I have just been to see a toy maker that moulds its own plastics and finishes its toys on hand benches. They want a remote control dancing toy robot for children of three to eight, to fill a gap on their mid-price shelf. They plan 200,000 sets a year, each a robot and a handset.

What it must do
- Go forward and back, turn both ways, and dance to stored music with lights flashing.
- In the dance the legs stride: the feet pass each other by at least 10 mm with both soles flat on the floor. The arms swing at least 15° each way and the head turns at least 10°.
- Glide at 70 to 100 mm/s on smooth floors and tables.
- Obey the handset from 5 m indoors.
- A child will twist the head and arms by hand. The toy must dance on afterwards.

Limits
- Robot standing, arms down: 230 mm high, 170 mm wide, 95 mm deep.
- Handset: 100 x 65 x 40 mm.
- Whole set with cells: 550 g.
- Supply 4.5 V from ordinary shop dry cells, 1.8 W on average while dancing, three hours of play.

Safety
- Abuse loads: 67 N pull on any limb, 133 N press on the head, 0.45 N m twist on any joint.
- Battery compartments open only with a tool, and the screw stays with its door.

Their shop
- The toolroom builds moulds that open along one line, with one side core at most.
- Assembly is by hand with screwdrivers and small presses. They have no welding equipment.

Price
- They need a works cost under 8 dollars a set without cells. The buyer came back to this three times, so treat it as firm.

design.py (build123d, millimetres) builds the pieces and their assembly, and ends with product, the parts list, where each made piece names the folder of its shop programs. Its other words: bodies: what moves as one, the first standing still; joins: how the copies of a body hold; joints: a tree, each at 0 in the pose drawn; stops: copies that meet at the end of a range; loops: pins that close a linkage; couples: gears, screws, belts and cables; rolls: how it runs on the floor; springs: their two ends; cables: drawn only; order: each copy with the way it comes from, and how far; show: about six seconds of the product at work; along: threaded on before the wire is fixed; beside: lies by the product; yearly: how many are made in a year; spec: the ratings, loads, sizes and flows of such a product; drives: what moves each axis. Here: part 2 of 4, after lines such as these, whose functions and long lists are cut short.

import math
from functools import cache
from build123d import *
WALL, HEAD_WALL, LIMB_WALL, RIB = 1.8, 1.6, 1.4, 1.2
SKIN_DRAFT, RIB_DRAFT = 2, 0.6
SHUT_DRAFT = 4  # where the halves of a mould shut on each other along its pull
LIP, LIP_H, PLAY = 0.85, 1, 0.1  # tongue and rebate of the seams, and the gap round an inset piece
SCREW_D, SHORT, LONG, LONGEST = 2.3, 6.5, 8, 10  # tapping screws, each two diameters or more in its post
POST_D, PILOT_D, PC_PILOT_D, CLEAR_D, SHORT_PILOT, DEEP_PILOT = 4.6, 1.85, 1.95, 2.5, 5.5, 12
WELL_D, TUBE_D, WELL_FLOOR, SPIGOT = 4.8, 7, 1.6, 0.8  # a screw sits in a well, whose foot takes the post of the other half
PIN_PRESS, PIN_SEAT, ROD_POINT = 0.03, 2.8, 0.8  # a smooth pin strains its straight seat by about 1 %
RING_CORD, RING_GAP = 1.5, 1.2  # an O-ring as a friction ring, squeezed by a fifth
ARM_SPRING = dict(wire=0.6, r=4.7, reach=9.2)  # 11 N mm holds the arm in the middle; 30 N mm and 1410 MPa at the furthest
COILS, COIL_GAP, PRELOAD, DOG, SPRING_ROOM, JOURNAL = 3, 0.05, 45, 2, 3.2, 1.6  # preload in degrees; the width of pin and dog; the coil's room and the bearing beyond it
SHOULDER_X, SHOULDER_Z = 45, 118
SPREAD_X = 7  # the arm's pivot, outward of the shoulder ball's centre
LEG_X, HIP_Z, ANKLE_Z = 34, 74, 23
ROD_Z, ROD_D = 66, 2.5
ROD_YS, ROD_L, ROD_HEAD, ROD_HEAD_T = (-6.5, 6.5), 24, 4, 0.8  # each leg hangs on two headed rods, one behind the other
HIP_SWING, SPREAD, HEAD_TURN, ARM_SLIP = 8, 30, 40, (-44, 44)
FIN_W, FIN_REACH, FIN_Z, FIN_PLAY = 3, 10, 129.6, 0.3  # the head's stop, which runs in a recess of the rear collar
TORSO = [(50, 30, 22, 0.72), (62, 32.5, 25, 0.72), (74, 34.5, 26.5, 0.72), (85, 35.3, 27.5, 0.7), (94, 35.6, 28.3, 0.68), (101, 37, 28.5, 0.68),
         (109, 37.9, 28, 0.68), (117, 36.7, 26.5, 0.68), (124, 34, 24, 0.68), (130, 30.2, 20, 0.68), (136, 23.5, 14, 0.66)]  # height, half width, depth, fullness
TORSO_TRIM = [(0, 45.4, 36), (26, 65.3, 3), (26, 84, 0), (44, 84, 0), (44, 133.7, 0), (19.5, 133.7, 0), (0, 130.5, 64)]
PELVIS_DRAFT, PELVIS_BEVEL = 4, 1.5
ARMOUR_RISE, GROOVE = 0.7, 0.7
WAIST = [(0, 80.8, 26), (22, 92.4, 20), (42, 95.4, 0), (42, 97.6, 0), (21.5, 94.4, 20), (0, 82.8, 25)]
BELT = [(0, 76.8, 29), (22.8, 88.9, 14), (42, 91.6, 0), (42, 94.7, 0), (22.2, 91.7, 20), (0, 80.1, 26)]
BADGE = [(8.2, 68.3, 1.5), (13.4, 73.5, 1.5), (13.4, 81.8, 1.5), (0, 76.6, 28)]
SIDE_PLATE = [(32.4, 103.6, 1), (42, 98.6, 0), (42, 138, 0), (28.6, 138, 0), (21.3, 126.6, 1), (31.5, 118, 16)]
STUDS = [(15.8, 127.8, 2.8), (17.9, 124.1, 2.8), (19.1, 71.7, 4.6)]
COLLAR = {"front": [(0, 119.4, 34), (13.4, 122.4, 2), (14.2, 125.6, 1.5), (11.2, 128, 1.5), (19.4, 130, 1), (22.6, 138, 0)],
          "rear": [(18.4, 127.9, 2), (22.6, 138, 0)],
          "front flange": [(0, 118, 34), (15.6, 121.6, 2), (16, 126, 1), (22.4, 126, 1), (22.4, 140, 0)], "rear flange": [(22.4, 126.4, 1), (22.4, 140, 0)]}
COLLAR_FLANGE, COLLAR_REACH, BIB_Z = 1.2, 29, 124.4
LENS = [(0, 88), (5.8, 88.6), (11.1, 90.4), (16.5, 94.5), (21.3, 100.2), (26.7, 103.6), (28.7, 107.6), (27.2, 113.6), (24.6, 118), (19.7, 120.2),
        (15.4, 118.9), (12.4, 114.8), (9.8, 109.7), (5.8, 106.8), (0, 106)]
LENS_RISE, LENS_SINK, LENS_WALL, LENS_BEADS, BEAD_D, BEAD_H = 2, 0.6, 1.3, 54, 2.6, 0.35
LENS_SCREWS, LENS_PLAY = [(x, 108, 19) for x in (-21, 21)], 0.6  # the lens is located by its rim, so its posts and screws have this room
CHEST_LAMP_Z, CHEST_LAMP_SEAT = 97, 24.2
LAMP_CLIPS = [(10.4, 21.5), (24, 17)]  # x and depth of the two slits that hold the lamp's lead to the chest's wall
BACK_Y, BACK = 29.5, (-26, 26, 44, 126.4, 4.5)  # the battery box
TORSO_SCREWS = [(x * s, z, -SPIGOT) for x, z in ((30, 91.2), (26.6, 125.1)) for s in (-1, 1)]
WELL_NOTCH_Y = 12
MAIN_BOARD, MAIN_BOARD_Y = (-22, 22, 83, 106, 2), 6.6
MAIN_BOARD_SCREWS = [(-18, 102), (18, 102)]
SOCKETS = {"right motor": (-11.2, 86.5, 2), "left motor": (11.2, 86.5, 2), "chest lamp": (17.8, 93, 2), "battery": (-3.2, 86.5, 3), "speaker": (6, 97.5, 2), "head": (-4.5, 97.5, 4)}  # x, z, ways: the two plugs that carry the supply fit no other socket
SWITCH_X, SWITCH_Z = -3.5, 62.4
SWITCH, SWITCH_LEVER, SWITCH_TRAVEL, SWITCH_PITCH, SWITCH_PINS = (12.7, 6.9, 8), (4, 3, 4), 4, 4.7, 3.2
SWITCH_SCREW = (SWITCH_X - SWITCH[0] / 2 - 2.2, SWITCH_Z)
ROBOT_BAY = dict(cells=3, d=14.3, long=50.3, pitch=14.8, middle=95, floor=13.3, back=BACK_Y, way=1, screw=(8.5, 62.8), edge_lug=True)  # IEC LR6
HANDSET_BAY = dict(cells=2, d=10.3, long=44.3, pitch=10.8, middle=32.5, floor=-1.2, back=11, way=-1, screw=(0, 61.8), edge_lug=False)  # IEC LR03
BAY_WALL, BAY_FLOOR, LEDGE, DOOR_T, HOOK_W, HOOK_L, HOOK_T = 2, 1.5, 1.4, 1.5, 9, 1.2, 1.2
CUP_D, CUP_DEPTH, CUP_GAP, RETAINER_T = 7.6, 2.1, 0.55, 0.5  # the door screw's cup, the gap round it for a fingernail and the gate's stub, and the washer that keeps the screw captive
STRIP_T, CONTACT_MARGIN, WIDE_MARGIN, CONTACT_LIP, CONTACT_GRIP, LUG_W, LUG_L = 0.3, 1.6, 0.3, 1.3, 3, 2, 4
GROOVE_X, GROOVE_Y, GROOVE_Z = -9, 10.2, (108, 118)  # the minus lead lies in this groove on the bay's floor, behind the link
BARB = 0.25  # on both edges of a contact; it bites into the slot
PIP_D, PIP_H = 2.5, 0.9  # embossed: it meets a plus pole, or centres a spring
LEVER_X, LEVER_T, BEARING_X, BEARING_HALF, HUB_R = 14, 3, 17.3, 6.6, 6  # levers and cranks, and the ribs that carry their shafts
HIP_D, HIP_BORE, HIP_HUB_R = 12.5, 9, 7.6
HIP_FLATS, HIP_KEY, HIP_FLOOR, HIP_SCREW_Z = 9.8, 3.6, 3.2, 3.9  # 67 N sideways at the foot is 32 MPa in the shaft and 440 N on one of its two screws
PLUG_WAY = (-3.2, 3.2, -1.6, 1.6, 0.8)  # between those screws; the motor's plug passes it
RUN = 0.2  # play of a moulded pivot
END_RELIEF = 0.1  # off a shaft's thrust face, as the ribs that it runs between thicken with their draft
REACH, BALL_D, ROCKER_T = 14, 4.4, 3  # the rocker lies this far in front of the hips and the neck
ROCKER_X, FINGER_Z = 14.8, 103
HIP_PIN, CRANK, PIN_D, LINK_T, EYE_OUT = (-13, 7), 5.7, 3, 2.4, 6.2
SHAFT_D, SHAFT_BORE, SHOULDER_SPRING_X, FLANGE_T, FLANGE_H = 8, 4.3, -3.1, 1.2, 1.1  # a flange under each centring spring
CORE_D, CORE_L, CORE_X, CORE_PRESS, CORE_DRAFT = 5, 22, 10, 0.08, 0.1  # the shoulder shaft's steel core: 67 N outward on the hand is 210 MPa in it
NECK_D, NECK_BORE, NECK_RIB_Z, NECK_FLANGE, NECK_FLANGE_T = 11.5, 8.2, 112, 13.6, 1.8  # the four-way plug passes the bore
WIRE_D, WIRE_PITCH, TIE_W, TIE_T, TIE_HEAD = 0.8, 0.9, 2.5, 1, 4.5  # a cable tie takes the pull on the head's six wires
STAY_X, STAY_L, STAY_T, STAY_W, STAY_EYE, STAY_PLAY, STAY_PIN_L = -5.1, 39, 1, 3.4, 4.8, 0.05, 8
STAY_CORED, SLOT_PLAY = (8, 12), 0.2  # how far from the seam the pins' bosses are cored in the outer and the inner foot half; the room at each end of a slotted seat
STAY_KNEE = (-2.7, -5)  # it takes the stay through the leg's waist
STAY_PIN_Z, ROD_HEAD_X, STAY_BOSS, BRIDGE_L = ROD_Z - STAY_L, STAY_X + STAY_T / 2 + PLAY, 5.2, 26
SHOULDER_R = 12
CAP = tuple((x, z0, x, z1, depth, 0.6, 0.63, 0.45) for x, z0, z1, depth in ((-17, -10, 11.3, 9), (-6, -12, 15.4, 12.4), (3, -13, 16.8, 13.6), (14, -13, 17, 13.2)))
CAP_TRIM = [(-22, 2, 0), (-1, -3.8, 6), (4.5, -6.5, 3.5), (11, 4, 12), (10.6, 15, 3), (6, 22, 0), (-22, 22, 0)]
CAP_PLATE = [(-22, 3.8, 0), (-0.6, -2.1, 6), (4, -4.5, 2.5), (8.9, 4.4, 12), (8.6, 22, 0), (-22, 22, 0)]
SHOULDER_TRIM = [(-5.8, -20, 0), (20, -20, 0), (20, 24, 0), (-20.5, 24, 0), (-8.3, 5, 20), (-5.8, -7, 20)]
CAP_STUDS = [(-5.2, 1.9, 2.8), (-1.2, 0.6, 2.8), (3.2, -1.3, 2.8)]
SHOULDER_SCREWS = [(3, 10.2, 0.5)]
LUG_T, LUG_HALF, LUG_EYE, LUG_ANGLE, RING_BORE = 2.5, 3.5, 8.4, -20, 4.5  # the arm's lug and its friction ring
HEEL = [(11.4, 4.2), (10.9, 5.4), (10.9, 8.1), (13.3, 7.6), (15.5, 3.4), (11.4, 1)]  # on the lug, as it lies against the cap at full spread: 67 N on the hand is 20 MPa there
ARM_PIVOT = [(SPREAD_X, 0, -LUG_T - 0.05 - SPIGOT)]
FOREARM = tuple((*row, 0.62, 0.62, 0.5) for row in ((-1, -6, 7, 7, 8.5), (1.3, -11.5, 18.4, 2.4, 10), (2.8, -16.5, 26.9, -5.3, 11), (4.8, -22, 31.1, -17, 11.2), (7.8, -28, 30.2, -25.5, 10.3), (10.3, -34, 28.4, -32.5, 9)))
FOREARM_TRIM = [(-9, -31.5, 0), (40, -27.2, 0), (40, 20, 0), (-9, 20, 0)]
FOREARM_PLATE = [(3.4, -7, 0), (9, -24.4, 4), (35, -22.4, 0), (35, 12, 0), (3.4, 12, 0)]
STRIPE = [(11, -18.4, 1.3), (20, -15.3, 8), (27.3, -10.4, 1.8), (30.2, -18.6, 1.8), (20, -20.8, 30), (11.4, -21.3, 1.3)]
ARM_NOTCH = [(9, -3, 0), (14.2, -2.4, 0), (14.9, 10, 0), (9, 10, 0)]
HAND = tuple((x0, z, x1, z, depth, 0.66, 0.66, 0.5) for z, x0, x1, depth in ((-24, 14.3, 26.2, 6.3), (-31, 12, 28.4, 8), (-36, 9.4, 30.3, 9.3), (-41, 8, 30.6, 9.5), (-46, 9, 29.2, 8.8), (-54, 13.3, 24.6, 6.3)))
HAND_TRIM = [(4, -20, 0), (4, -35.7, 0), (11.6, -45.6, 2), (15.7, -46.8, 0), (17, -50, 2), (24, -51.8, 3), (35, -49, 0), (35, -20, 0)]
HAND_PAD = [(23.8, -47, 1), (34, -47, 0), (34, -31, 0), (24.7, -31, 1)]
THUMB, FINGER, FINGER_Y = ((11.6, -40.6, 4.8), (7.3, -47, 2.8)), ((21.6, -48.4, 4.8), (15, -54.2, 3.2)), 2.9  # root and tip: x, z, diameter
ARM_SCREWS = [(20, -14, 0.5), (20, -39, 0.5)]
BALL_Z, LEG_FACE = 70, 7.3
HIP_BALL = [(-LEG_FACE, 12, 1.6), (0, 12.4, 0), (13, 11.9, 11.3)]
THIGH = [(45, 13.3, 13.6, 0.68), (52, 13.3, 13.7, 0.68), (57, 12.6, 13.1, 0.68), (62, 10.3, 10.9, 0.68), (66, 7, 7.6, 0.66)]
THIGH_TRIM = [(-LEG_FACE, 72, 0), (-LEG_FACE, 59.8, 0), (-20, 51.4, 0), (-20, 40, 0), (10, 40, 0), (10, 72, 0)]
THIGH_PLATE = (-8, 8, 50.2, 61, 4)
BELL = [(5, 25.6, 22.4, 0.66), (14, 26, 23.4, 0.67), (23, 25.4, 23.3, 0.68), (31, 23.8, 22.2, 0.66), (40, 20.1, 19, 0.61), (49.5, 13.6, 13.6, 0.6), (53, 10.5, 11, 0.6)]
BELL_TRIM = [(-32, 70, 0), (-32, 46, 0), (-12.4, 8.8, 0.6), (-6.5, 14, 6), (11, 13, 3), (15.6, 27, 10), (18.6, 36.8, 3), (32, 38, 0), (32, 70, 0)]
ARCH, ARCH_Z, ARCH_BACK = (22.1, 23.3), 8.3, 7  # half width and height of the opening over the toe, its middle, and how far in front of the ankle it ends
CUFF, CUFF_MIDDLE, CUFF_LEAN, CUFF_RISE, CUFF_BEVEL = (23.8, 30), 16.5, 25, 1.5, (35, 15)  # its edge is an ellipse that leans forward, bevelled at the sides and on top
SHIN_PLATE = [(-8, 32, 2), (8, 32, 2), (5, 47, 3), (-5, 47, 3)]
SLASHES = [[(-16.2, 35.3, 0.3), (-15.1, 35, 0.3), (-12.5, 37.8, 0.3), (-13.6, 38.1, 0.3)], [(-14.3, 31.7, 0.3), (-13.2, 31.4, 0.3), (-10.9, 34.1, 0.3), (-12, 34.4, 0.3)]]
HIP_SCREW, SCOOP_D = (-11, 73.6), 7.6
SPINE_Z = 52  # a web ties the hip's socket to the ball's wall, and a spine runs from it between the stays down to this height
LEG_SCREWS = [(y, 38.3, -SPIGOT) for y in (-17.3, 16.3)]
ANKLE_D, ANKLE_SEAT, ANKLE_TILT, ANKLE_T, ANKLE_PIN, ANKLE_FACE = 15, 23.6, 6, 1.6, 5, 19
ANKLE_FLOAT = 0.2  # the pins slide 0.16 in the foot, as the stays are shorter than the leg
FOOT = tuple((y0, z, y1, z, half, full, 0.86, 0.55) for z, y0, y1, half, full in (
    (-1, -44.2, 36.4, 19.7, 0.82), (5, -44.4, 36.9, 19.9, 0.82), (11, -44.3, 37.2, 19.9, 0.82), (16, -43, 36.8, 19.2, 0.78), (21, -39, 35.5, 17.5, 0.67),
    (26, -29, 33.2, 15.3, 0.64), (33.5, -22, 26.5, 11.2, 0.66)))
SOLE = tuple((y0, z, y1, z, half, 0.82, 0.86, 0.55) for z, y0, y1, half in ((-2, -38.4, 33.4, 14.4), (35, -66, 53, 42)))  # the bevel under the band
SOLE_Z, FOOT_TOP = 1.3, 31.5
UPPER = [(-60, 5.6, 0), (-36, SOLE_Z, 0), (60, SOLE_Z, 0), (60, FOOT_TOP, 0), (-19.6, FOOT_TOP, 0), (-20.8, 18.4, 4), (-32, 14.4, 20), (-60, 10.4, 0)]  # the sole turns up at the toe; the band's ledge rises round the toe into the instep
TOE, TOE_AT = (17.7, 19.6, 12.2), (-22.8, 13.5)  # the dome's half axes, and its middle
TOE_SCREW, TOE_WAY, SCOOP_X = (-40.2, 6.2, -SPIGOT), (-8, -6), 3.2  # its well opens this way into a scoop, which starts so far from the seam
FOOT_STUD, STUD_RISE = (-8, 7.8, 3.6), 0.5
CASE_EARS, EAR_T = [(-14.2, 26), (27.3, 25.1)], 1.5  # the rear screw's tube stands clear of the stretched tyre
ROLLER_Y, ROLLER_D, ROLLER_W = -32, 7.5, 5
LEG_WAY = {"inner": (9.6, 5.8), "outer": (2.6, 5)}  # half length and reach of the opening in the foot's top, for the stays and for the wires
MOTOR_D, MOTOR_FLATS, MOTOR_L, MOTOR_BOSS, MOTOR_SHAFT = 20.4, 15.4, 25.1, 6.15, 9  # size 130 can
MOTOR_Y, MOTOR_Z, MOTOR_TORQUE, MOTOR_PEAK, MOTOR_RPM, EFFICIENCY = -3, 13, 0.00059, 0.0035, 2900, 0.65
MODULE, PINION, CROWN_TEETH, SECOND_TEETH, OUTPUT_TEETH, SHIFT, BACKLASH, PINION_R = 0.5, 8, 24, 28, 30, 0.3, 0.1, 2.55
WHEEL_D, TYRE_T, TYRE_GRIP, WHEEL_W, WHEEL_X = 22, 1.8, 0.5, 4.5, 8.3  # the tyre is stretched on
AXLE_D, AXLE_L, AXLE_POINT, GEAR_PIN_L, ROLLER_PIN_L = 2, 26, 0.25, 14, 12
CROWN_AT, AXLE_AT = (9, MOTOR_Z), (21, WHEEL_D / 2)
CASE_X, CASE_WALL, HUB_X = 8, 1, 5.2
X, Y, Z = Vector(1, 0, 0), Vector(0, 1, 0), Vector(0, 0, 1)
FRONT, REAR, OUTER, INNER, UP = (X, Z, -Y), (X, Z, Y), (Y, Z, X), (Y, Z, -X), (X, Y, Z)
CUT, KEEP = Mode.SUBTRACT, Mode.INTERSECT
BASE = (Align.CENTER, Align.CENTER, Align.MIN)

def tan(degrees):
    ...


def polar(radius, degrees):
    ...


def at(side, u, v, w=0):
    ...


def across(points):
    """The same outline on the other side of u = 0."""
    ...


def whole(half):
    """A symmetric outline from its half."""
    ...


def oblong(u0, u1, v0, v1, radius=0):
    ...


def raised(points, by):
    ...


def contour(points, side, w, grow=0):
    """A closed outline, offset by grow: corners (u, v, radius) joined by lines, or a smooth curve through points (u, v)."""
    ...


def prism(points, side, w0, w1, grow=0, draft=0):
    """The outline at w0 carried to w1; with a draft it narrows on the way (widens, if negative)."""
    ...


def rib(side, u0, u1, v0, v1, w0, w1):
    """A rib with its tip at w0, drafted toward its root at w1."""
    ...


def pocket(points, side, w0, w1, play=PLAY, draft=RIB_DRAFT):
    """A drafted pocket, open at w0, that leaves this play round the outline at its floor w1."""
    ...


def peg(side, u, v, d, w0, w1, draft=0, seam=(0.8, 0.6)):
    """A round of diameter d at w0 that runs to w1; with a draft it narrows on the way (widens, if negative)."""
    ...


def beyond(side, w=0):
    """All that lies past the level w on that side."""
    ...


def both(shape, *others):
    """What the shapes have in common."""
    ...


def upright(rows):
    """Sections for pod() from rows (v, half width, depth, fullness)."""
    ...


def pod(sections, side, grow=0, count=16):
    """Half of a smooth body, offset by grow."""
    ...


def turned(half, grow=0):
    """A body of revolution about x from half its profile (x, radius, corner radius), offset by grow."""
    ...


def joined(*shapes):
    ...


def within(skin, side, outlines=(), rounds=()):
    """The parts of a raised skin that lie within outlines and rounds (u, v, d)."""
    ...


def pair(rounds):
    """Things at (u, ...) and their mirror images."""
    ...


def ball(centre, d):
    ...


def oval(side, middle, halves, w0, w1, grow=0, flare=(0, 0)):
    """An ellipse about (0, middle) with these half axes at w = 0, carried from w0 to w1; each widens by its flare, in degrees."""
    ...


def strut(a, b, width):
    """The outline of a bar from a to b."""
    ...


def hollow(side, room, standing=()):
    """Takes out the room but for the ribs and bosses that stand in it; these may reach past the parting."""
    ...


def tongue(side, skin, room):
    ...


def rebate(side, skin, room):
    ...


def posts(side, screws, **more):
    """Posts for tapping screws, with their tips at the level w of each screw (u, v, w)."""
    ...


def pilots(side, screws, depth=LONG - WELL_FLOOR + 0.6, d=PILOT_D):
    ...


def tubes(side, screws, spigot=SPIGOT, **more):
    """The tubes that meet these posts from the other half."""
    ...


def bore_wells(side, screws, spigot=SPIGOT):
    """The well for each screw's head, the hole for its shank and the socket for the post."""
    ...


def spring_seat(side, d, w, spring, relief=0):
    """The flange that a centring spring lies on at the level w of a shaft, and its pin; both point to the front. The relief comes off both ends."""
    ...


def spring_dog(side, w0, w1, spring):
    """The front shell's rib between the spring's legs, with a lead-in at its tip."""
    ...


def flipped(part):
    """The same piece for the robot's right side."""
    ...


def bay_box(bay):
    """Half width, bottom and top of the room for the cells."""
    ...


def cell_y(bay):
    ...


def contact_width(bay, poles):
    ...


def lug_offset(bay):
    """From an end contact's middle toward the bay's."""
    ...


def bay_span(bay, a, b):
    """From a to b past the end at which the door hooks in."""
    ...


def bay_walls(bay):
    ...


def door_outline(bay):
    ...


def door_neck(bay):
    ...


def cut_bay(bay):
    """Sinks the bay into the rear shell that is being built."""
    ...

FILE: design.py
def door(bay):
    """y = 0 is the outer face, z = 0 the middle of the bay."""
    bay = {**bay, "middle": 0, "screw": (bay["screw"][0], bay["screw"][1] - bay["middle"])}
    with BuildPart() as lid:
        add(prism(door_outline(bay), REAR, -DOOR_T, 0, -1.5 * PLAY))
        add([peg(REAR, *bay["screw"], CUP_D, 0, -CUP_DEPTH - DOOR_T, 1), prism(door_neck(bay), REAR, -DOOR_T, 0)])
        add(prism(oblong(-HOOK_W / 2, HOOK_W / 2, *bay_span(bay, -0.25, LEDGE - 1.5 * PLAY)), REAR, -WALL - PLAY - HOOK_T, -1))
        add(prism(oblong(-HOOK_W / 2, HOOK_W / 2, *bay_span(bay, 0, LEDGE + HOOK_L)), REAR, -WALL - PLAY - HOOK_T, -WALL - PLAY))
        half, z0, z1 = bay_box(bay)
        add(prism(oblong(1 - half, half - 1, *bay_span(bay, z0 - z1 + 0.15, z0 - z1 + 1.25)), REAR, cell_y(bay) + contact_top(bay) + 0.3 - bay["back"], -1))  # keeps the contacts in
        add([peg(REAR, *bay["screw"], 5.3, -CUP_DEPTH, 1, -1), peg(REAR, *bay["screw"], 2.7, -5, 0)], mode=CUT)
    return lid.part


def make_battery_door():
    return door(ROBOT_BAY)


def make_handset_door():
    return door(HANDSET_BAY)


def contact_top(bay):
    """Just under the door's hook, from the cell's axis."""
    return bay["back"] - WALL - HOOK_T - 0.35 - cell_y(bay)


def contact_outline(bay, poles):
    bottom, top, half = -bay["d"] / 2, contact_top(bay), contact_width(bay, poles) / 2
    near, far = lug_offset(bay) - LUG_W / 2, lug_offset(bay) + LUG_W / 2
    lug = [(bottom, far, 0.3), (bottom - LUG_L, far, 0.8), (bottom - LUG_L, near, 0.8), (bottom, near, 0.3)]
    edge = [(top, half, 0.5), (bottom + 2.5, half, 0.2), (bottom + 2.1, half + BARB, 0.2), (bottom + 0.9, half, 0.2), (bottom, half, 0.5)]
    rest = edge if poles == 2 else edge[:-1] + lug[1:] if bay["edge_lug"] else edge + lug
    return [*((x, -y, r) for x, y, r in reversed(edge)), *rest]


def pip_places(bay, poles):
    return [(0, (k - (poles - 1) / 2) * bay["pitch"]) for k in range(poles)]


def contact(bay, poles):
    """A plate with an embossed pip for each cell; a single one has a solder lug."""
    with BuildPart() as plate:
        add(prism(contact_outline(bay, poles), UP, 0, STRIP_T))
        for z, mode in ((STRIP_T, Mode.ADD), (0, CUT)):
            with Locations(*[(x, y, z) for x, y in pip_places(bay, poles)]):
                Cone(PIP_D / 2 + PIP_H, PIP_D / 2, PIP_H, align=BASE, mode=mode)
    return plate.part


def make_end_contact():
    return contact(ROBOT_BAY, 1)


def make_bridge_contact():
    return contact(ROBOT_BAY, 2)


def make_handset_end_contact():
    return contact(HANDSET_BAY, 1)


def make_handset_bridge_contact():
    return contact(HANDSET_BAY, 2)


# ---------------------------------------------------------------- torso
def chest(side, grow=0):
    return pod(upright(TORSO), side, grow)


def torso_trim(side, grow=0):
    return prism(whole(TORSO_TRIM), side, 0, 34, grow, PELVIS_DRAFT if side is FRONT else 1)


def back_box(grow=0):
    box = prism(oblong(*BACK), REAR, 8, BACK_Y + grow, grow, 1.5)
    return box.fillet(1.5 + grow, box.faces().sort_by(Axis.Y)[-1].edges()) if grow > -1 else box


@cache
def torso_skin(side, grow=0):
    return both(joined(chest(side, grow), back_box(grow)) if side is REAR else chest(side, grow), torso_trim(side, grow))


def collar_prism(side, grow=0, part="", start=-2):
    """The collar's outline, or its flange's. The flanks of the rear half lean in."""
    name, lean = ("front", 0) if side is FRONT else ("rear", tan(SHUT_DRAFT - RIB_DRAFT))
    rings = [contour(whole([(x - w * lean, z, r) for x, z, r in COLLAR[name + part]]), side, w, grow + (COLLAR_REACH - w) * tan(RIB_DRAFT)) for w in (start, COLLAR_REACH)]
    return Solid.make_loft(rings, ruled=True)


def torso_ways(side):
    """The openings along the seam: for the collar, the hip and shoulder shafts and the rods."""
    bores = [peg(OUTER, 0, z, d + RUN, s * (LEVER_X + LEVER_T), s * reach, draft) for z, d, reach, draft in ((HIP_Z, HIP_D, 28, RIB_DRAFT), (SHOULDER_Z, SHAFT_D, 39, 0)) for s in (-1, 1)]
    end, mouth, seat = ROD_YS[1] + ROD_D / 2 + 0.02, ROD_D / 2 + 0.15, ROD_D / 2 + 0.02
    slot = [(-2, ROD_Z - mouth, 0), (end - 3.2, ROD_Z - seat, 0), (end, ROD_Z - seat, 1.2), (end, ROD_Z + seat, 1.2), (end - 3.2, ROD_Z + seat, 0), (2.9, ROD_Z + mouth, 0), (2.8, ROD_Z + 3, 0), (-2, ROD_Z + 3.2, 0)]
    rod = prism(slot, (side[2], Z, X), -28, 28)  # near the seam it opens into the hip's bore
    under_rod = [pocket(oblong(*sorted((s * 23.2, s * 28)), 61, ROD_Z - 0.5), side, -2, ROD_YS[1] + 1, 0) for s in (-1, 1)]
    return [collar_prism(side, PLAY), *bores, rod, *under_rod]


def pelvis_bevel(grow=0):
    """What is taken off the lower front edge of the pelvis."""
    edge, skin, sections = contour(whole([TORSO_TRIM[0], (*TORSO_TRIM[1][:2], 0)]), FRONT, 0), chest(FRONT), []
    for x in range(-25, 26, 5):
        foot = min(edge.intersect(Plane.YZ.offset(x)).vertices(), key=lambda vertex: vertex.Z).Z
        slope = min(abs(x) / TORSO_TRIM[0][2], 0.6)
        inset = (22 * tan(PELVIS_DRAFT) + PELVIS_BEVEL + grow) / math.sqrt(1 - slope ** 2)
        y = skin.find_intersection_points(Axis((x, -40, foot + inset), Y))[0][0].Y
        sections.append(Wire.make_polygon([(x, y - 2, foot + inset * 1.67), (x, y - 2, foot - inset), (x, y + 6, foot - inset)]))
    return Solid.make_loft(sections)


def waist_groove(side):
    groove = prism(whole(WAIST), side, -2 if side is FRONT else 2 * LIP_H, 32, -RUN, -RIB_DRAFT) - chest(side, -GROOVE)
    return groove - prism(oblong(*BACK), REAR, 5, 45, 0.5) if side is REAR else groove


def torso_shell(side, standing):
    """What the two halves of the torso share."""
    front = side is FRONT
    add(chest(side))
    armour = within(chest(side, ARMOUR_RISE), side, [whole(BELT), SIDE_PLATE, across(SIDE_PLATE), *[whole(BADGE)] * front], pair(STUDS) * front)
    add(armour if front else armour - well_notches(0.4))
    if not front:
        add(back_box())
    add(torso_trim(side), mode=KEEP)
    add(waist_groove(side), mode=CUT)
    if front:
        add(pelvis_bevel(), mode=CUT)
    spans = ((56, HIP_Z + HIP_D / 2 + 2.2), (SHOULDER_Z - BEARING_HALF, SHOULDER_Z + BEARING_HALF))
    bearings = [rib(side, *sorted((s * BEARING_X, s * (BEARING_X + thick))), *span, 0, 32) for s in (-1, 1) for span, thick in zip(spans, (WALL, RIB))]
    ties = [rib(side, *sorted((s * (BEARING_X + 0.5), s * 40)), v, v + RIB, 2 * LIP_H, 31) for s in (-1, 1) for v in (spans[0][1] - RIB, spans[1][0], spans[1][1] - RIB)]  # lead a pull on a limb into the wall
    reach, high = (10.5, 6.5) if front else (8.3, 7.5)  # at the rear the links slide on past it
    neck = [rib(side, -reach + 0.5, reach - 0.5, NECK_RIB_Z, NECK_RIB_Z + WALL, 0, 32), *(rib(side, u, u + RIB, NECK_RIB_Z - 5.3, NECK_RIB_Z + high, 0, 31) for u in (reach - RIB, -reach))]
    hollow(side, torso_skin(side, -WALL), [*bearings, *ties, *neck, *standing])
    if front:
        tongue(side, torso_skin(side, -LIP - 2 * PLAY), torso_skin(side, -WALL))
    else:
        rebate(side, torso_skin(side, -LIP - PLAY), torso_skin(side, -WALL - 0.4))
    add([*torso_ways(side), peg(UP, 0, 0, NECK_D + RUN, NECK_RIB_Z - 1, NECK_RIB_Z + 3)], mode=CUT)


ROCKER_SCREW = [(0, HIP_Z, REACH + ROCKER_T / 2 + RUN)]


def make_torso_front():
    with BuildPart() as shell:
        guide = LEVER_X - LINK_T - 0.6
        guides = [rib(FRONT, u, u + RIB, HIP_Z + 6.5, NECK_RIB_Z - 2, 3, 32) for u in (guide - RIB, -guide)]  # keep the links on their pins, and prop the neck's rib
        clip = rib(FRONT, LAMP_CLIPS[1][0] - RIB / 2, LAMP_CLIPS[1][0] + RIB / 2, CHEST_LAMP_Z - 3.5, CHEST_LAMP_Z + 3.5, LAMP_CLIPS[1][1] - 4, 32)
        slits = [pocket(oblong(x - 2, x + 2, CHEST_LAMP_Z - WIRE_D, CHEST_LAMP_Z + WIRE_D), FRONT, 2, depth, 0) for x, depth in LAMP_CLIPS]
        slits.append(pocket(oblong(-LEVER_X, LEVER_X, HIP_Z, SOCKETS["left motor"][1] + 4), FRONT, 2, 6.5, 0))  # room for the motors' leads
        thrust = rib(FRONT, -RIB / 2, RIB / 2, HIP_Z - 8, HIP_Z + 8, ROCKER_SCREW[0][2], 32)
        lamp = peg(FRONT, 0, CHEST_LAMP_Z, 5.6, CHEST_LAMP_SEAT, 32, -RIB_DRAFT)
        cups = [peg(FRONT, u, v, TUBE_D + LENS_PLAY, w - WELL_FLOOR, 32, -RIB_DRAFT) for u, v, w in LENS_SCREWS]
        torso_shell(FRONT, [*(wall - slits for wall in (*guides, clip)), thrust, lamp, *cups, *posts(FRONT, TORSO_SCREWS + ROCKER_SCREW)])
        add(prism(whole(LENS), FRONT, 10, 40, PLAY) - chest(FRONT, -LENS_SINK), mode=CUT)
        holes = [peg(FRONT, u, v, SCREW_D + LENS_PLAY, w - 3, w + 1) for u, v, w in LENS_SCREWS]
        add([*lens_sockets(), *holes, peg(FRONT, 0, CHEST_LAMP_Z, 3.04, 20, 32), *pilots(FRONT, TORSO_SCREWS, DEEP_PILOT), *pilots(FRONT, ROCKER_SCREW)], mode=CUT)
    return shell.part


def lens_sockets():
    return [peg(FRONT, u, v, POST_D + LENS_PLAY, w, 35, -RIB_DRAFT) for u, v, w in LENS_SCREWS]


def well_notches(grow=0):
    """The lower wells break out of the flank; a notch leaves a land there in place of a knife edge."""
    return [prism(strut((u, v), (u * 1.3, v), WELL_D - 0.6), REAR, WELL_NOTCH_Y - grow, 32, grow, -RIB_DRAFT) for u, v, _ in TORSO_SCREWS[:2]]


def make_torso_rear():
    length, width, height = SWITCH
    seat = BACK_Y - WALL
    board = [(u, v, MAIN_BOARD_Y) for u, v in MAIN_BOARD_SCREWS]
    clamp = [(*SWITCH_SCREW, seat - height)]
    with BuildPart() as shell:
        journal = peg(REAR, 0, HIP_Z, TUBE_D - 0.05, -ROCKER_SCREW[0][2], 15, -RIB_DRAFT)
        step = peg(REAR, 0, HIP_Z, TUBE_D + 1.4, ROCKER_T / 2 + RUN - REACH, 15, -RIB_DRAFT)
        frame = rib(REAR, SWITCH_X - length / 2 - WALL, SWITCH_X + length / 2 + 2 * RIB, SWITCH_Z - width / 2 - 2.5, SWITCH_Z + 5, seat - height, 32)
        props = [rib(REAR, u - RIB / 2, u + RIB / 2, MAIN_BOARD[2], MAIN_BOARD[2] + 1.5, MAIN_BOARD_Y, 15) for u in (-19.5, -6.5, 6.5, 19.5)]
        guard = rib(REAR, GROOVE_X - 0.6 - RIB, GROOVE_X - 0.6, *GROOVE_Z, GROOVE_Y, 13)  # with the neck's rib it makes the groove for the minus lead
        torso_shell(REAR, [*bay_walls(ROBOT_BAY), guard, journal, step, frame, *props, *tubes(REAR, TORSO_SCREWS), *posts(REAR, board + clamp)])
        cut_bay(ROBOT_BAY)
        bore_wells(REAR, TORSO_SCREWS + ROCKER_SCREW)
        switch = pocket(oblong(SWITCH_X - length / 2, SWITCH_X + length / 2, SWITCH_Z - width / 2, SWITCH_Z + width / 2), REAR, 10, seat)
        along, up = (SWITCH_LEVER[0] + SWITCH_TRAVEL + 1) / 2, (SWITCH_LEVER[1] + 1) / 2
        lever = prism(oblong(SWITCH_X - along, SWITCH_X + along, SWITCH_Z - up, SWITCH_Z + up, 0.5), REAR, 21, 32)
        add([switch, lever, *well_notches(), *pilots(REAR, board, SHORT_PILOT), *pilots(REAR, clamp, SHORT)], mode=CUT)
    return shell.part


def shoulders(side, grow=0):
    return both(chest(side, grow), torso_trim(side, grow))


def neck_way():
    return peg(UP, 0, 0, NECK_D + RUN, 120, 135)


def fin_recess(grow=0):
    """Open to the rear; its two flanks stop the head's fin."""
    flank = [Vector(FIN_W / 2 + 0.02, reach).rotate(Axis.Z, -HEAD_TURN) for reach in (3, FIN_REACH + 0.5)]
    half = [(p.X, p.Y, 0) for p in flank] + [(flank[1].X + 0.4, 30, 0)]
    return both(prism(whole(half), UP, FIN_Z - 3, FIN_Z + 6, grow), prism(oblong(-20, 20, FIN_Z - FIN_PLAY, FIN_Z + 7), REAR, 0, 33, grow, -RIB_DRAFT))


def collar(side):
    """One half of the black bush in which the neck post turns."""
    with BuildPart() as half:
        add(both(shoulders(side), collar_prism(side)))
        if side is FRONT:
            add(both(chest(side, ARMOUR_RISE), collar_prism(side), prism(oblong(-20, 20, 110, BIB_Z), side, 9, 33)))
        add(both(shoulders(side, -WALL - PLAY), collar_prism(side, -RUN, " flange", LIP_H + RUN)))
        under = shoulders(side, -WALL - PLAY - COLLAR_FLANGE)
        if side is REAR:
            under -= fin_recess(LIMB_WALL)
            add(fin_recess(), mode=CUT)
        add([under, neck_way()], mode=CUT)
    return half.part


def make_collar_front():
    return collar(FRONT)


def make_collar_rear():
    return collar(REAR)


def make_chest_lens():
    outline, top = whole(LENS), chest(FRONT, LENS_RISE)
    border = contour(outline, FRONT, 40, -2.3)
    with BuildPart() as lens:
        add(both(top, prism(outline, FRONT, 10, 40)))
        hits = [top.find_intersection_points(Axis(border.position_at(k / LENS_BEADS), Y))[0] for k in range(LENS_BEADS)]
        add([ball(point - normal * (BEAD_D / 2 - BEAD_H), BEAD_D) for point, normal in hits])
        room = joined(chest(FRONT, -LENS_SINK + 0.05), both(chest(FRONT, LENS_RISE - LENS_WALL), prism(outline, FRONT, 9, 40, -LENS_WALL)))
        add(room, mode=CUT)
        add(both(joined(*posts(FRONT, LENS_SCREWS)), chest(FRONT, LENS_RISE - LENS_WALL / 2)))
        add(pilots(FRONT, LENS_SCREWS, SHORT_PILOT, PC_PILOT_D), mode=CUT)
    return lens.part


# ---------------------------------------------------------------- linkage
def plug_way(grow=0):
    return pocket(oblong(*PLUG_WAY), OUTER, 0, 18, grow)


@cache
def make_left_hip_shaft():
    """x = 0 is the lever's inner face. The fork takes the rocker's ball and the pin carries the arm's link."""
    shoulder = LEG_X - LEG_FACE - LEVER_X
    with BuildPart() as shaft:
        with BuildSketch(Plane.YZ) as lever:
            Circle(HIP_HUB_R)
            with Locations((-REACH / 2 - 1.6, 0)):
                RectangleRounded(REACH + 3.2, BALL_D + 6.4, 1)
            Polygon(*[p[:2] for p in strut((-4, 1), HIP_PIN, 5)], align=None)
            with Locations(HIP_PIN):
                Circle(2.7)
            with Locations((-REACH - 3, 0)):
                SlotOverall(6 + BALL_D + 1.4, BALL_D + RUN, mode=CUT)
        extrude(amount=LEVER_T)
        with BuildSketch(Plane.YZ.offset(LEVER_T)):
            Circle(HIP_D / 2)
        extrude(amount=shoulder - LEVER_T + HIP_KEY, taper=RIB_DRAFT)
        with BuildSketch(Plane.YZ.offset(shoulder)):
            with GridLocations(HIP_FLATS + 4, 1, 2, 1):
                Rectangle(4, HIP_D)
        extrude(amount=HIP_KEY, mode=CUT)
        chamfer(shaft.faces().sort_by(Axis.X)[-1].edges(), 0.4)
        add(peg(INNER, *HIP_PIN, PIN_D, 0, LINK_T + 0.4))
        chamfer(shaft.faces().sort_by(Axis.X)[0].edges(), 0.3)
        end, depth = shoulder + HIP_KEY, LONGEST - HIP_FLOOR + 0.6
        add([peg(OUTER, 0, 0, HIP_BORE, end - depth - RIB, -1, -RIB_DRAFT), plug_way(), *pilots(INNER, [(0, s * HIP_SCREW_Z, -end) for s in (-1, 1)], depth)], mode=CUT)
    return shaft.part


def make_right_hip_shaft():
    return flipped(make_left_hip_shaft())


def shaft_bore(end=34):
    """The outer part is the steel core's seat, with so little draft that it grips all along."""
    return [peg(OUTER, 0, 0, SHAFT_BORE, -1, CORE_X + 1, -RIB_DRAFT), peg(OUTER, 0, 0, CORE_D - CORE_PRESS, CORE_X, end, -CORE_DRAFT)]


def make_shoulder_shaft():
    """x = 0 is the crank's inner face; the shoulder turns on its far end, on both sides of the centring spring."""
    coil, collar_x = SHOULDER_X + SHOULDER_SPRING_X - LEVER_X, BEARING_X + RIB + 0.3 - LEVER_X
    with BuildPart() as shaft:
        with BuildSketch(Plane.YZ):
            Circle(HUB_R)
            with Locations((CRANK / 2, 0)):
                SlotCenterToCenter(CRANK, PIN_D + 2)
        extrude(amount=LEVER_T)
        add([peg(OUTER, 0, 0, SHAFT_D, LEVER_T, coil + SPRING_ROOM + PLAY + JOURNAL + 0.3), peg(INNER, CRANK, 0, PIN_D, 0, LINK_T + 0.4)])
        ends = shaft.faces().sort_by(Axis.X)
        chamfer(ends[0].edges() + ends[-1].edges(), 0.3)
        add([peg(OUTER, 0, 0, SHAFT_D + 2 * FLANGE_H, collar_x, collar_x + FLANGE_T), *spring_seat(OUTER, SHAFT_D, coil, ARM_SPRING, END_RELIEF)])
        add(shaft_bore(), mode=CUT)
    return shaft.part


def link_ends():
    return Vector(HIP_PIN[0], HIP_Z + HIP_PIN[1]), Vector(CRANK, SHOULDER_Z)


def make_arm_link():
    length = (link_ends()[1] - link_ends()[0]).length
    with BuildPart() as link:
        with BuildSketch():
            with Locations((length / 2, 0)):
                Rectangle(length, 3.6)
            with Locations((0, 0), (length, 0)):
                Circle(EYE_OUT / 2)
                Circle((PIN_D + RUN) / 2, mode=CUT)
        extrude(amount=LINK_T / 2, both=True)
    return link.part


def make_rocker():
    """Flat in xy: a ball for each hip lever, and a fork for the neck post."""
    fork = FINGER_Z - HIP_Z
    with BuildPart() as rocker:
        with BuildSketch():
            Circle(HUB_R)
            Polygon((-ROCKER_X, -1.1), (0, -4.4), (ROCKER_X, -1.1), (ROCKER_X, 1.1), (0, 4.4), (-ROCKER_X, 1.1), align=None)
            Polygon((-3.4, 0), (3.4, 0), (2.2, fork - 5), (-2.2, fork - 5), align=None)
            with Locations((0, fork - 1.6)):
                RectangleRounded(BALL_D + 5, 8.4, 1.5)
            with Locations((0, fork + 3)):
                SlotOverall(6 + BALL_D + 2.4, BALL_D + RUN, rotation=90, mode=CUT)
            Circle((TUBE_D + RUN) / 2, mode=CUT)
        extrude(amount=ROCKER_T / 2, both=True)
        add([ball((s * ROCKER_X, 0, 0), BALL_D) for s in (-1, 1)])
    return rocker.part


def stay_outline():
    """About the upper eye; the knee points to -x."""
    r, (x, y), half = STAY_EYE / 2, STAY_KNEE, STAY_W / 2
    corner = r - 0.1
    return [(r, r, corner), (-r + 0.5, r, corner - 0.1), (x - half - 0.2, y + 0.6, 4), (-r, -STAY_L - r, corner), (r, -STAY_L - r, corner), (r, 2 - STAY_L, 4), (x + half + 0.1, y, 2), (r, -0.8, corner)]


def make_stay():
    """Flat strip, the same at the front and the rear of both legs; its eyes are shaved to size."""
    with BuildPart() as stay:
        add(prism(stay_outline(), UP, 0, STAY_T))
        with Locations((0, 0), (0, -STAY_L)):
            Hole((ROD_D + STAY_PLAY) / 2)
    return stay.part

def rod_profile():
    """Radius and height, from the tip; z = 0 is the underside of the head, which keeps the stay on."""
    r, head = ROD_D / 2, ROD_HEAD / 2
    return [(0, -ROD_L), (r - ROD_POINT / 2, -ROD_L), (r, ROD_POINT - ROD_L), (r, 0), (head, 0), (head, ROD_HEAD_T - 0.3), (head - 0.3, ROD_HEAD_T), (0, ROD_HEAD_T)]


def make_hip_rod():
    return revolved(*rod_profile())


def make_rod_bridge():
    """The four rods are pressed into it: it joins the legs to one unit, and keeps the rods in their seats in the torso."""
    floor, half, d = LEG_X + ROD_HEAD_X - ROD_L, BRIDGE_L / 2, ROD_D - PIN_PRESS
    start, end = floor + ROD_POINT, floor + ROD_POINT + PIN_SEAT
    # a chamfer, a drafted lead, the seat, a cone for the rod's point, and a core hole beyond it
    steps = ((ROD_D + 0.7, half, half - 0.4, 45), (d, end, half, -1), (d, start, end, 0), (d, start, floor, 20), (ROD_D - 0.9, half, RIB / 2, 1))
    with BuildPart() as bridge:
        for s in (-1, 1):
            add([prism(oblong(-1, 1, *ROD_YS), UP, 0, s * half, draft=RIB_DRAFT), *(peg(UP, 0, y, STAY_BOSS + 0.2, 0, s * half, RIB_DRAFT) for y in ROD_YS)])
            add([peg(UP, 0, y, size, s * w0, s * w1, draft) for y in ROD_YS for size, w0, w1, draft in steps], mode=CUT)
    return bridge.part


# ---------------------------------------------------------------- shoulders
def cap(side, grow=0):
    return both(pod(CAP, side, grow, 8), prism(CAP_TRIM, side, 0, 16, grow, 4))


def shoulder_ball(side, grow=0):
    return Solid.make_sphere(SHOULDER_R + grow, Plane(origin=(0, 0, 0), x_dir=(0.3, 0, 1), z_dir=side[2]), angle1=0)


def shoulder_trim(side, grow=0):
    return prism(SHOULDER_TRIM, side, 0, 16, grow, 1)


def shoulder_skin(side, grow=0):
    return both(joined(cap(side, grow), shoulder_ball(side, grow)), shoulder_trim(side, grow))


def lug_fan():
    """The slot in which the arm's lug swings; its lower edge is the stop of the hanging arm."""
    pivot, corners = Vector(SPREAD_X, 0), []
    for angle, way, play in ((LUG_ANGLE, -1, 0.02), (LUG_ANGLE + SPREAD, 1, RUN)):
        edge = pivot + Vector(*polar(LUG_HALF + play, angle + way * 90))
        corners += [edge, edge + Vector(*polar(12, angle))][::-way]
    return [(p.X, p.Y, 0) for p in corners]


def shoulder_ways(side):
    """The openings along the seam: for the shaft and for the arm's lug."""
    depth = LUG_T + 0.05 + PLAY * (side is FRONT)
    return [peg(INNER, 0, 0, SHAFT_D + RUN, -2.4, 12), prism(lug_fan(), side, -1, depth), peg(side, SPREAD_X, 0, LUG_EYE + 0.4, -1, depth)]


def shoulder_half(side):
    front, seat = side is FRONT, LUG_T + 0.05
    floor = 2 * LUG_T - seat + RING_GAP
    with BuildPart() as half:
        add([cap(side), shoulder_ball(side), within(pod(CAP, side, 0.5, 8), side, [CAP_PLATE])])
        if front:
            add(within(pod(CAP, side, 1, 8), side, rounds=CAP_STUDS))
        add(shoulder_trim(side), mode=KEEP)
        inner, outer = SHOULDER_SPRING_X - FLANGE_T - PLAY, SHOULDER_SPRING_X + SPRING_ROOM + PLAY
        (u, v, _), under = SHOULDER_SCREWS[0], SHAFT_D / 2 + FLANGE_H + 0.3
        ribs = [rib(side, *span, -13, top, 0, 16) for span, top in (((-10, inner), 6.4), ((outer, outer + JOURNAL), 9))]
        ribs.append(rib(side, u, SHOULDER_R, HEEL[2][1] - LIMB_WALL, HEEL[2][1], 0, 15))  # backs the cap where the arm's heel lands
        ribs = [wall - pocket(oblong(u - TUBE_D / 2, u + TUBE_D / 2, v - TUBE_D / 2 - RUN, 20), side, -1, 2 * LIP_H) for wall in ribs] if front else ribs  # room for the screw's tube
        ribs.append(rib(side, outer + 0.5 if front else -11, SHOULDER_R, -under - LIMB_WALL, -under, 0, 15))  # braces the arm's lower stop
        if front:
            ribs.append(spring_dog(OUTER, inner - 0.5, outer + 0.5, ARM_SPRING))
        boss = peg(side, SPREAD_X, 0, LUG_EYE - 0.4, floor if front else seat, 16, -RIB_DRAFT)
        hollow(side, shoulder_skin(side, -LIMB_WALL), [*ribs, boss, *(posts(side, SHOULDER_SCREWS) if front else tubes(side, SHOULDER_SCREWS, seam=(0.3, -1)))])
        add(shoulder_ways(side), mode=CUT)
        if front:
            add(peg(side, SPREAD_X, 0, RING_BORE + 2.3 * RING_CORD, 0, floor), mode=CUT)
            add(peg(side, SPREAD_X, 0, POST_D, ARM_PIVOT[0][2], floor + 0.5, -0.5))
            add(pilots(side, SHOULDER_SCREWS + ARM_PIVOT), mode=CUT)
        else:
            bore_wells(side, SHOULDER_SCREWS + ARM_PIVOT)
    return half.part


@cache
def make_left_shoulder_front():
    return shoulder_half(FRONT)


@cache
def make_left_shoulder_rear():
    return shoulder_half(REAR)


def make_right_shoulder_front():
    return flipped(make_left_shoulder_front())


def make_right_shoulder_rear():
    return flipped(make_left_shoulder_rear())


# ---------------------------------------------------------------- arms
def forearm_trim(side, grow=0):
    """The cuff's edge, the socket that clears the shoulder ball, and the notch that clears the cap."""
    return prism(FOREARM_TRIM, side, 0, 15, grow, 3) - [peg(side, 0, 0, 2 * (SHOULDER_R + 0.6 - grow), -1, 16, -1), prism(ARM_NOTCH, side, -1, 16, -grow, -1)]


def hand_trim(side, grow=0):
    return prism(HAND_TRIM, side, 0, 12, grow, 4)


def arm_skin(side, grow=0):
    return joined(both(pod(FOREARM, side, grow, 12), forearm_trim(side, grow)), both(pod(HAND, side, grow, 12), hand_trim(side, grow)))


def digits(side):
    return [FINGER, THUMB] if side is FRONT else [FINGER]


def digit(side, ends, w):
    """A tapered finger with a round tip, at the level w."""
    (x0, z0, d0), (x1, z1, d1) = ends
    root, tip = at(side, x0, z0, w), at(side, x1, z1, w)
    length = (tip - root).length
    lean = math.degrees(math.asin((d0 - d1) / 2 / length))
    r, rise = polar(d1 / 2, lean)
    profile = Wire([*Wire.make_polygon([(0, 0, length + d1 / 2), (0, 0, 0), (d0 / 2, 0, 0), (r, 0, length + rise)], close=False).edges(),
                    Edge.make_three_point_arc((r, 0, length + rise), Vector(*polar(d1 / 2, 50)).rotate(Axis.X, 90) + Z * length, (0, 0, length + d1 / 2))])
    return both(Plane(root, x_dir=-side[2], z_dir=tip - root) * Solid.revolve(Face(profile), 360, Axis.Z), beyond(side))


def arm_half(side):
    pivot = Vector(SPREAD_X, 0)
    with BuildPart() as half:
        add([pod(FOREARM, side, 0, 12), within(pod(FOREARM, side, 0.6, 12), side, [FOREARM_PLATE])])
        if side is FRONT:
            add(within(pod(FOREARM, side, 1.1, 12), side, [STRIPE]))
        add(forearm_trim(side), mode=KEEP)
        add(both(joined(pod(HAND, side, 0, 12), within(pod(HAND, side, 0.9, 12), side, [HAND_PAD])), hand_trim(side)))
        add([digit(side, ends, FINGER_Y) for ends in digits(side)])
        add([prism(strut(pivot, pivot + Vector(*polar(9.5, LUG_ANGLE)), 2 * LUG_HALF), side, 0, LUG_T), peg(side, SPREAD_X, 0, LUG_EYE, 0, LUG_T)])
        add(prism([(*tuple(pivot + (Vector(*spot) - pivot).rotate(Axis.Z, -SPREAD))[:2], 0) for spot in HEEL], side, 0, LUG_T))
        tie = prism(strut(*(pivot + Vector(*polar(reach, LUG_ANGLE)) for reach in (6, 24)), RIB), side, 0, 12, draft=-RIB_DRAFT)  # leads the lug's pull into the far wall
        hollow(side, arm_skin(side, -LIMB_WALL), [tie, *(posts if side is FRONT else tubes)(side, ARM_SCREWS)])
        add(peg(side, SPREAD_X, 0, POST_D + RUN, -1, 5), mode=CUT)
        if side is FRONT:
            add(pilots(side, ARM_SCREWS), mode=CUT)
        else:
            bore_wells(side, ARM_SCREWS)
    return half.part


@cache
def make_left_arm_front():
    return arm_half(FRONT)


@cache
def make_left_arm_rear():
    return arm_half(REAR)


def make_right_arm_front():
    return flipped(make_left_arm_front())


def make_right_arm_rear():
    return flipped(make_left_arm_rear())


# ---------------------------------------------------------------- legs
def bell(side, grow=0):
    return pod(upright(BELL), side, grow)


def thigh(side, grow=0):
    body = pod(upright(THIGH), side, grow, 10)
    return both(body, prism(THIGH_TRIM, FRONT, -20, 20, grow)) if side is INNER else body


def hip_ball(side, grow=0):
    return both(turned(HIP_BALL, grow).rotate(Axis.X, -30).moved(Pos(0, 0, BALL_Z)), beyond(side))


def cuff(side, grow=0):
    """The raised band round the arch."""
    leaning = [axis.rotate(Axis.X, CUFF_LEAN) for axis in FRONT]
    return both(bell(side, CUFF_RISE + grow), oval(leaning, CUFF_MIDDLE, CUFF, -4, 24, grow, CUFF_BEVEL))


def arch(side, grow=0):
    """It blunts the cuff's edge over the toe, and tapers its two points."""
    return both(oval(FRONT, ARCH_Z, ARCH, ARCH_BACK, 30, grow), beyond(side))


def leg_skin(side, grow=0):
    return joined(bell(side, grow), cuff(side, grow), thigh(side, grow), hip_ball(side, grow))


def ankle_seat(side):
    """The plane on which an ankle cap lies, leaning with the flare."""
    out, up = polar(1, ANKLE_TILT)
    return Plane(at(side, 0, ANKLE_Z, ANKLE_SEAT), x_dir=Y, z_dir=side[2] * out + Z * up)


def hip_socket():
    """Keyed, for the end of the hip shaft."""
    floor = LEG_FACE - HIP_KEY
    return both(peg(INNER, 0, HIP_Z, HIP_D - RUN, floor, 12, -RIB_DRAFT), prism(oblong(-HIP_FLATS / 2, HIP_FLATS / 2, HIP_Z - HIP_D, HIP_Z + HIP_D), INNER, floor - 1, 13, 0.02, -RIB_DRAFT))


def hip_scoop():
    return peg(OUTER, *HIP_SCREW, SCOOP_D, WELL_FLOOR, 20, -1)


def rod_slot(y):
    """A rod's way through the inner wall; its ends stop the hip."""
    start = Vector(y, ROD_Z - HIP_Z)
    swing = HIP_SWING - math.degrees(0.18 / start.length)
    with BuildSketch(Plane.YZ.offset(-10), mode=Mode.PRIVATE) as slot:
        SlotArc(Edge.make_three_point_arc(*(start.rotate(Axis.Z, a) + Vector(0, HIP_Z) for a in (-swing, 0, swing))), ROD_D + 0.4)
    return Solid.extrude(slot.sketch.face(), X * 4.5)


def leg_half(side):
    outer = side is OUTER
    with BuildPart() as half:
        add([bell(side), cuff(side)])
        if outer:
            add(within(bell(side, 0.6), side, [SHIN_PLATE, *SLASHES]))
        add(prism(BELL_TRIM, side, 0, 30, draft=RIB_DRAFT), mode=KEEP)
        add([thigh(side), hip_ball(side), peg(side, 0, ANKLE_Z, ANKLE_D + 0.6, 18, 27, 1).split(ankle_seat(side), Keep.BOTTOM)])
        ankle = peg(side, 0, ANKLE_Z, ANKLE_PIN + 3.4, ANKLE_FACE + RUN, 30, -RIB_DRAFT)
        if outer:
            add([within(pod(upright(THIGH), side, 0.6, 10), side, [oblong(*THIGH_PLATE)]), peg(side, *HIP_SCREW, SCOOP_D + 1.2, 0, WELL_FLOOR)])
            backing = [rib(side, y - 1.8, y + 1.8, ROD_Z - RIB / 2, ROD_Z + RIB / 2, ROD_HEAD_X + ROD_HEAD_T + 0.3, 16) for y in ROD_YS]  # behind the rods' heads
            hollow(side, leg_skin(side, -LIMB_WALL), [ankle, *backing, peg(side, *HIP_SCREW, SCOOP_D + 2.6, 0, 20, -1), *posts(side, LEG_SCREWS)])
            add([hip_scoop(), peg(side, *HIP_SCREW, CLEAR_D, -1, 3), *pilots(side, LEG_SCREWS)], mode=CUT)
        else:
            lug = peg(side, *HIP_SCREW, SCOOP_D - 0.4, 0, LEG_FACE - 0.3, 1)
            add(lug)
            back = LEG_FACE - HIP_KEY - HIP_FLOOR
            cup = peg(side, 0, HIP_Z, HIP_D + 2.2, back, 12, -RIB_DRAFT)
            web = rib(side, HIP_SCREW[0], -HIP_SCREW[0] + RIB, HIP_Z - WALL / 2, HIP_Z + WALL / 2, back, 12)
            spine = rib(side, -RIB / 2, RIB / 2, SPINE_Z, HIP_Z, back, 24)
            hollow(side, leg_skin(side, -LIMB_WALL), [ankle, cup, web, spine, peg(side, *HIP_SCREW, POST_D + 0.4, 0, 10, -RIB_DRAFT), *tubes(side, LEG_SCREWS)])
            holes = [*(peg(side, 0, HIP_Z + s * HIP_SCREW_Z, CLEAR_D, 0, 6) for s in (-1, 1)), prism(raised(oblong(*PLUG_WAY), HIP_Z), side, 0, 6)]
            add([hip_socket(), *holes, *map(rod_slot, ROD_YS), *pilots(side, [(*HIP_SCREW, 0)], SHORT_PILOT)], mode=CUT)
            bore_wells(side, LEG_SCREWS)
        add([arch(side), peg(side, 0, ANKLE_Z, ANKLE_PIN + PLAY, 15, 30)], mode=CUT)
    return half.part


@cache
def make_left_leg_outer():
    return leg_half(OUTER)


@cache
def make_left_leg_inner():
    return leg_half(INNER)


def make_right_leg_outer():
    return flipped(make_left_leg_outer())


def make_right_leg_inner():
    return flipped(make_left_leg_inner())


def make_ankle_cap():
    """The origin is the middle of its seat; its pin is the ankle's pivot."""
    seat = Plane((0, 0, 0), x_dir=Y, z_dir=ankle_seat(OUTER).z_dir)
    with BuildPart() as cap_:
        with BuildSketch(seat):
            Circle(ANKLE_D / 2)
        extrude(amount=ANKLE_T, taper=10)
        fillet(cap_.faces().sort_by(Axis((0, 0, 0), seat.z_dir))[-1].edges(), 1.1)
        add(peg(INNER, 0, 0, ANKLE_PIN, -0.5, ANKLE_SEAT - 13.5, RIB_DRAFT))
        chamfer(cap_.faces().sort_by(Axis.X)[0].edges(), 0.4)
        add(peg(INNER, 0, 0, ANKLE_PIN - 2.6, 0.2, 12, -RIB_DRAFT), mode=CUT)
    return cap_.part


# ---------------------------------------------------------------- feet
def toe(side, grow=0):
    """The dome that stands inside the band."""
    half = Solid.make_sphere(1, Plane(origin=(0, 0, 0), x_dir=Y, z_dir=side[2]), angle1=0)
    x, y, z = (axis + grow for axis in TOE)
    return half.transform_geometry(Matrix([[x, 0, 0, 0], [0, y, 0, TOE_AT[0]], [0, 0, z, TOE_AT[1]]])) - beyond((X, Y, -Z), -SOLE_Z - 7)


@cache
def foot_skin(side, grow=0):
    return joined(both(pod(FOOT, side, grow), pod(SOLE, side, grow, 4), prism(UPPER, side, 0, 24, grow, 1)), toe(side, grow))


def foot_screws(side):
    """At the gear case's two ears, which the halves clamp between them."""
    return [(u, v, EAR_T if side is OUTER else -EAR_T) for u, v in CASE_EARS]


def foot_ways(side):
    """The openings along the seam: for the wheels, the roller, and the stays and wires."""
    half, reach = LEG_WAY["outer" if side is OUTER else "inner"]
    return [peg(side, *AXLE_AT, WHEEL_D + 1.3, WHEEL_X + WHEEL_W + 0.6, -1, -SHUT_DRAFT) - beyond(UP, 5), peg(side, ROLLER_Y, ROLLER_D / 2, ROLLER_D + 1, -1, ROLLER_W / 2 + RUN),
            pocket(oblong(-half, half, FOOT_TOP - 1.8, 35, 0.5), side, -1, reach, 0, SHUT_DRAFT)]


def ankle_bore(side, grow=0):
    """A short upright slot: it guides the leg's shell, and leaves the weight to the stays."""
    r = (ANKLE_PIN + grow) / 2
    return prism(oblong(-r, r, ANKLE_Z - r - ANKLE_FLOAT, ANKLE_Z + r + ANKLE_FLOAT, r - 0.05), side, 12.2, 24, draft=-RIB_DRAFT)


def stay_bosses(side):
    """For the stays' pins, on bulkheads from the sole to the roof; the outer half's reach across the seam to the stays."""
    face = STAY_X * side[2].X + STAY_T / 2 + PLAY
    bosses = [peg(side, y, STAY_PIN_Z, STAY_BOSS, face, 24, -1, seam=(0, 1)) for y in ROD_YS]
    spans = ((STAY_BOSS - 2, (STAY_PIN_Z, FOOT_TOP - 0.7), face + 0.5), (RIB, (STAY_PIN_Z - 3.6, STAY_PIN_Z - 1), face + 0.5), (RIB, (0, STAY_PIN_Z - 1.5), 11.8))
    walls = [rib(side, y - thick / 2, y + thick / 2, *span, reach, 24) for y in ROD_YS for thick, span, reach in spans]
    return bosses + walls


def stay_seats(side):
    """Each pin is pressed into the inner half and slides into the outer one; a lead-in at the mouth, and a cored hole behind the seat.
    The outer half's rear seat is a level slot: it bears the load, and takes up the scatter of the pins' distance."""
    d, cored = (ROD_D + STAY_PLAY, STAY_CORED[0]) if side is OUTER else (ROD_D - PIN_PRESS, STAY_CORED[1])
    mouth, floor = (STAY_X * side[2].X + half for half in (STAY_T / 2, STAY_PIN_L / 2 + STAY_PLAY * (side is OUTER)))
    steps = ((ROD_D + 1, mouth, mouth + 1, 30), (d, mouth, floor), (PILOT_D, mouth, cored, 1.2))
    slot = oblong(ROD_YS[1] - d / 2 - SLOT_PLAY, ROD_YS[1] + d / 2 + SLOT_PLAY, STAY_PIN_Z - d / 2, STAY_PIN_Z + d / 2, 1)
    seats = [peg(side, y, STAY_PIN_Z, *step) for y in ROD_YS for step in steps if not (side is OUTER and y > 0 and step[0] == d)]
    return seats + [prism(slot, side, mouth, floor)] * (side is OUTER)


def toe_way(width):
    """From the toe screw out through the bevel: the outline of the well's scoop, and of the web that ties the post to the wall."""
    return strut(TOE_SCREW[:2], Vector(*TOE_SCREW[:2]) + Vector(*TOE_WAY), width)


def toe_scoop(grow=0):
    return prism(toe_way(WELL_D - 0.6), INNER, SCOOP_X - grow, 24, grow, -RIB_DRAFT)


def foot_half(side):
    outer = side is OUTER
    with BuildPart() as half:
        add([foot_skin(side), within(pod(FOOT, side, STUD_RISE), side, rounds=[FOOT_STUD])])
        add(peg(side, 0, ANKLE_Z, ANKLE_PIN + 3.4, 14, ANKLE_FACE, 1))
        standing = [peg(side, 0, ANKLE_Z, ANKLE_PIN + 2.9, 12.3, 24, -1), peg(side, ROLLER_Y, ROLLER_D / 2, 3.9, ROLLER_W / 2 + RUN, 24, -1), *stay_bosses(side)]
        if outer:
            standing += [*posts(side, [TOE_SCREW], seam=TOE_WAY), prism(toe_way(POST_D - 0.6), side, 0, 24, draft=-1), *posts(side, foot_screws(side))]
        else:
            standing += [*tubes(side, [TOE_SCREW], seam=TOE_WAY), *tubes(side, foot_screws(side), spigot=0), rib(side, CASE_EARS[0][0] - 2.2, CASE_EARS[0][0] + 2.2, CASE_EARS[0][1] + 2.6, FOOT_TOP, EAR_T, 24)]
        hollow(side, foot_skin(side, -LIMB_WALL), standing)
        add([*foot_ways(side), peg(side, ROLLER_Y, ROLLER_D / 2, AXLE_D + 0.02, ROLLER_PIN_L / 2 + PLAY, 0, -RIB_DRAFT), ankle_bore(side), *stay_seats(side)], mode=CUT)
        if outer:
            add(pilots(side, [TOE_SCREW, *foot_screws(side)], 5.9), mode=CUT)
        else:
            bore_wells(side, [TOE_SCREW])
            add(toe_scoop(), mode=CUT)
            bore_wells(side, foot_screws(side), spigot=0)
    return half.part


@cache
def make_left_foot_outer():
    return foot_half(OUTER)


@cache
def make_left_foot_inner():
    return foot_half(INNER)


def make_right_foot_outer():
    return flipped(make_left_foot_outer())


def make_right_foot_inner():
    return flipped(make_left_foot_inner())


# ---------------------------------------------------------------- foot drive
def second_at():
    """The second gear's pin: at its centre distances from the crown gear and from the axle."""
    a, b = Vector(*CROWN_AT), Vector(*AXLE_AT)
    near, far, apart = MODULE * (PINION + SECOND_TEETH) / 2, MODULE * (PINION + OUTPUT_TEETH) / 2, (b - a).length
    along, way = (near ** 2 - far ** 2 + apart ** 2) / (2 * apart), (b - a).normalized()
    return tuple(a + way * along + Z.cross(way) * math.sqrt(near ** 2 - along ** 2))[:2]


def case_body(side, grow=0):
    """The gear chamber and the motor's cradle; grown by the wall it is the outside."""
    depth = CASE_X - CASE_WALL + grow
    rounds = [peg(side, *centre, MODULE * teeth + 2 + 2 * grow, 0, depth, 1) for centre, teeth in ((second_at(), SECOND_TEETH), (AXLE_AT, OUTPUT_TEETH))]
    chamber = prism(oblong(MOTOR_Y + CASE_WALL, 17, 4.3, 21.9, 0.5), side, 0, depth, grow, 1)
    flats = pocket(oblong(MOTOR_Y - MOTOR_L - RUN, MOTOR_Y, MOTOR_Z - MOTOR_FLATS / 2, MOTOR_Z + MOTOR_FLATS / 2), side, 0, 12, grow)
    return joined(chamber, *rounds, both(flats, peg(REAR, 0, MOTOR_Z, MOTOR_D + PLAY + 2 * grow, -35, 5)))


def case_ways(side, grow=0):
    """Windows for the motor's tags and for its cooling, and the seats of its two bosses."""
    back = MOTOR_Y - MOTOR_L
    windows = [pocket(oblong(back - 3, back + 6.5, *sorted((MOTOR_Z + s * 5.6, MOTOR_Z + s * 10))), side, -1, 12, grow, SHUT_DRAFT) for s in (-1, 1)]
    windows.append(prism(oblong(back + 4, MOTOR_Y - 3.5, MOTOR_Z - 4.2, MOTOR_Z + 4.2, 1.5), side, 5, 13, grow, 1))
    return [*windows, peg(REAR, 0, MOTOR_Z, MOTOR_BOSS + PLAY + 2 * grow, back - 3, MOTOR_Y + 1.5)]
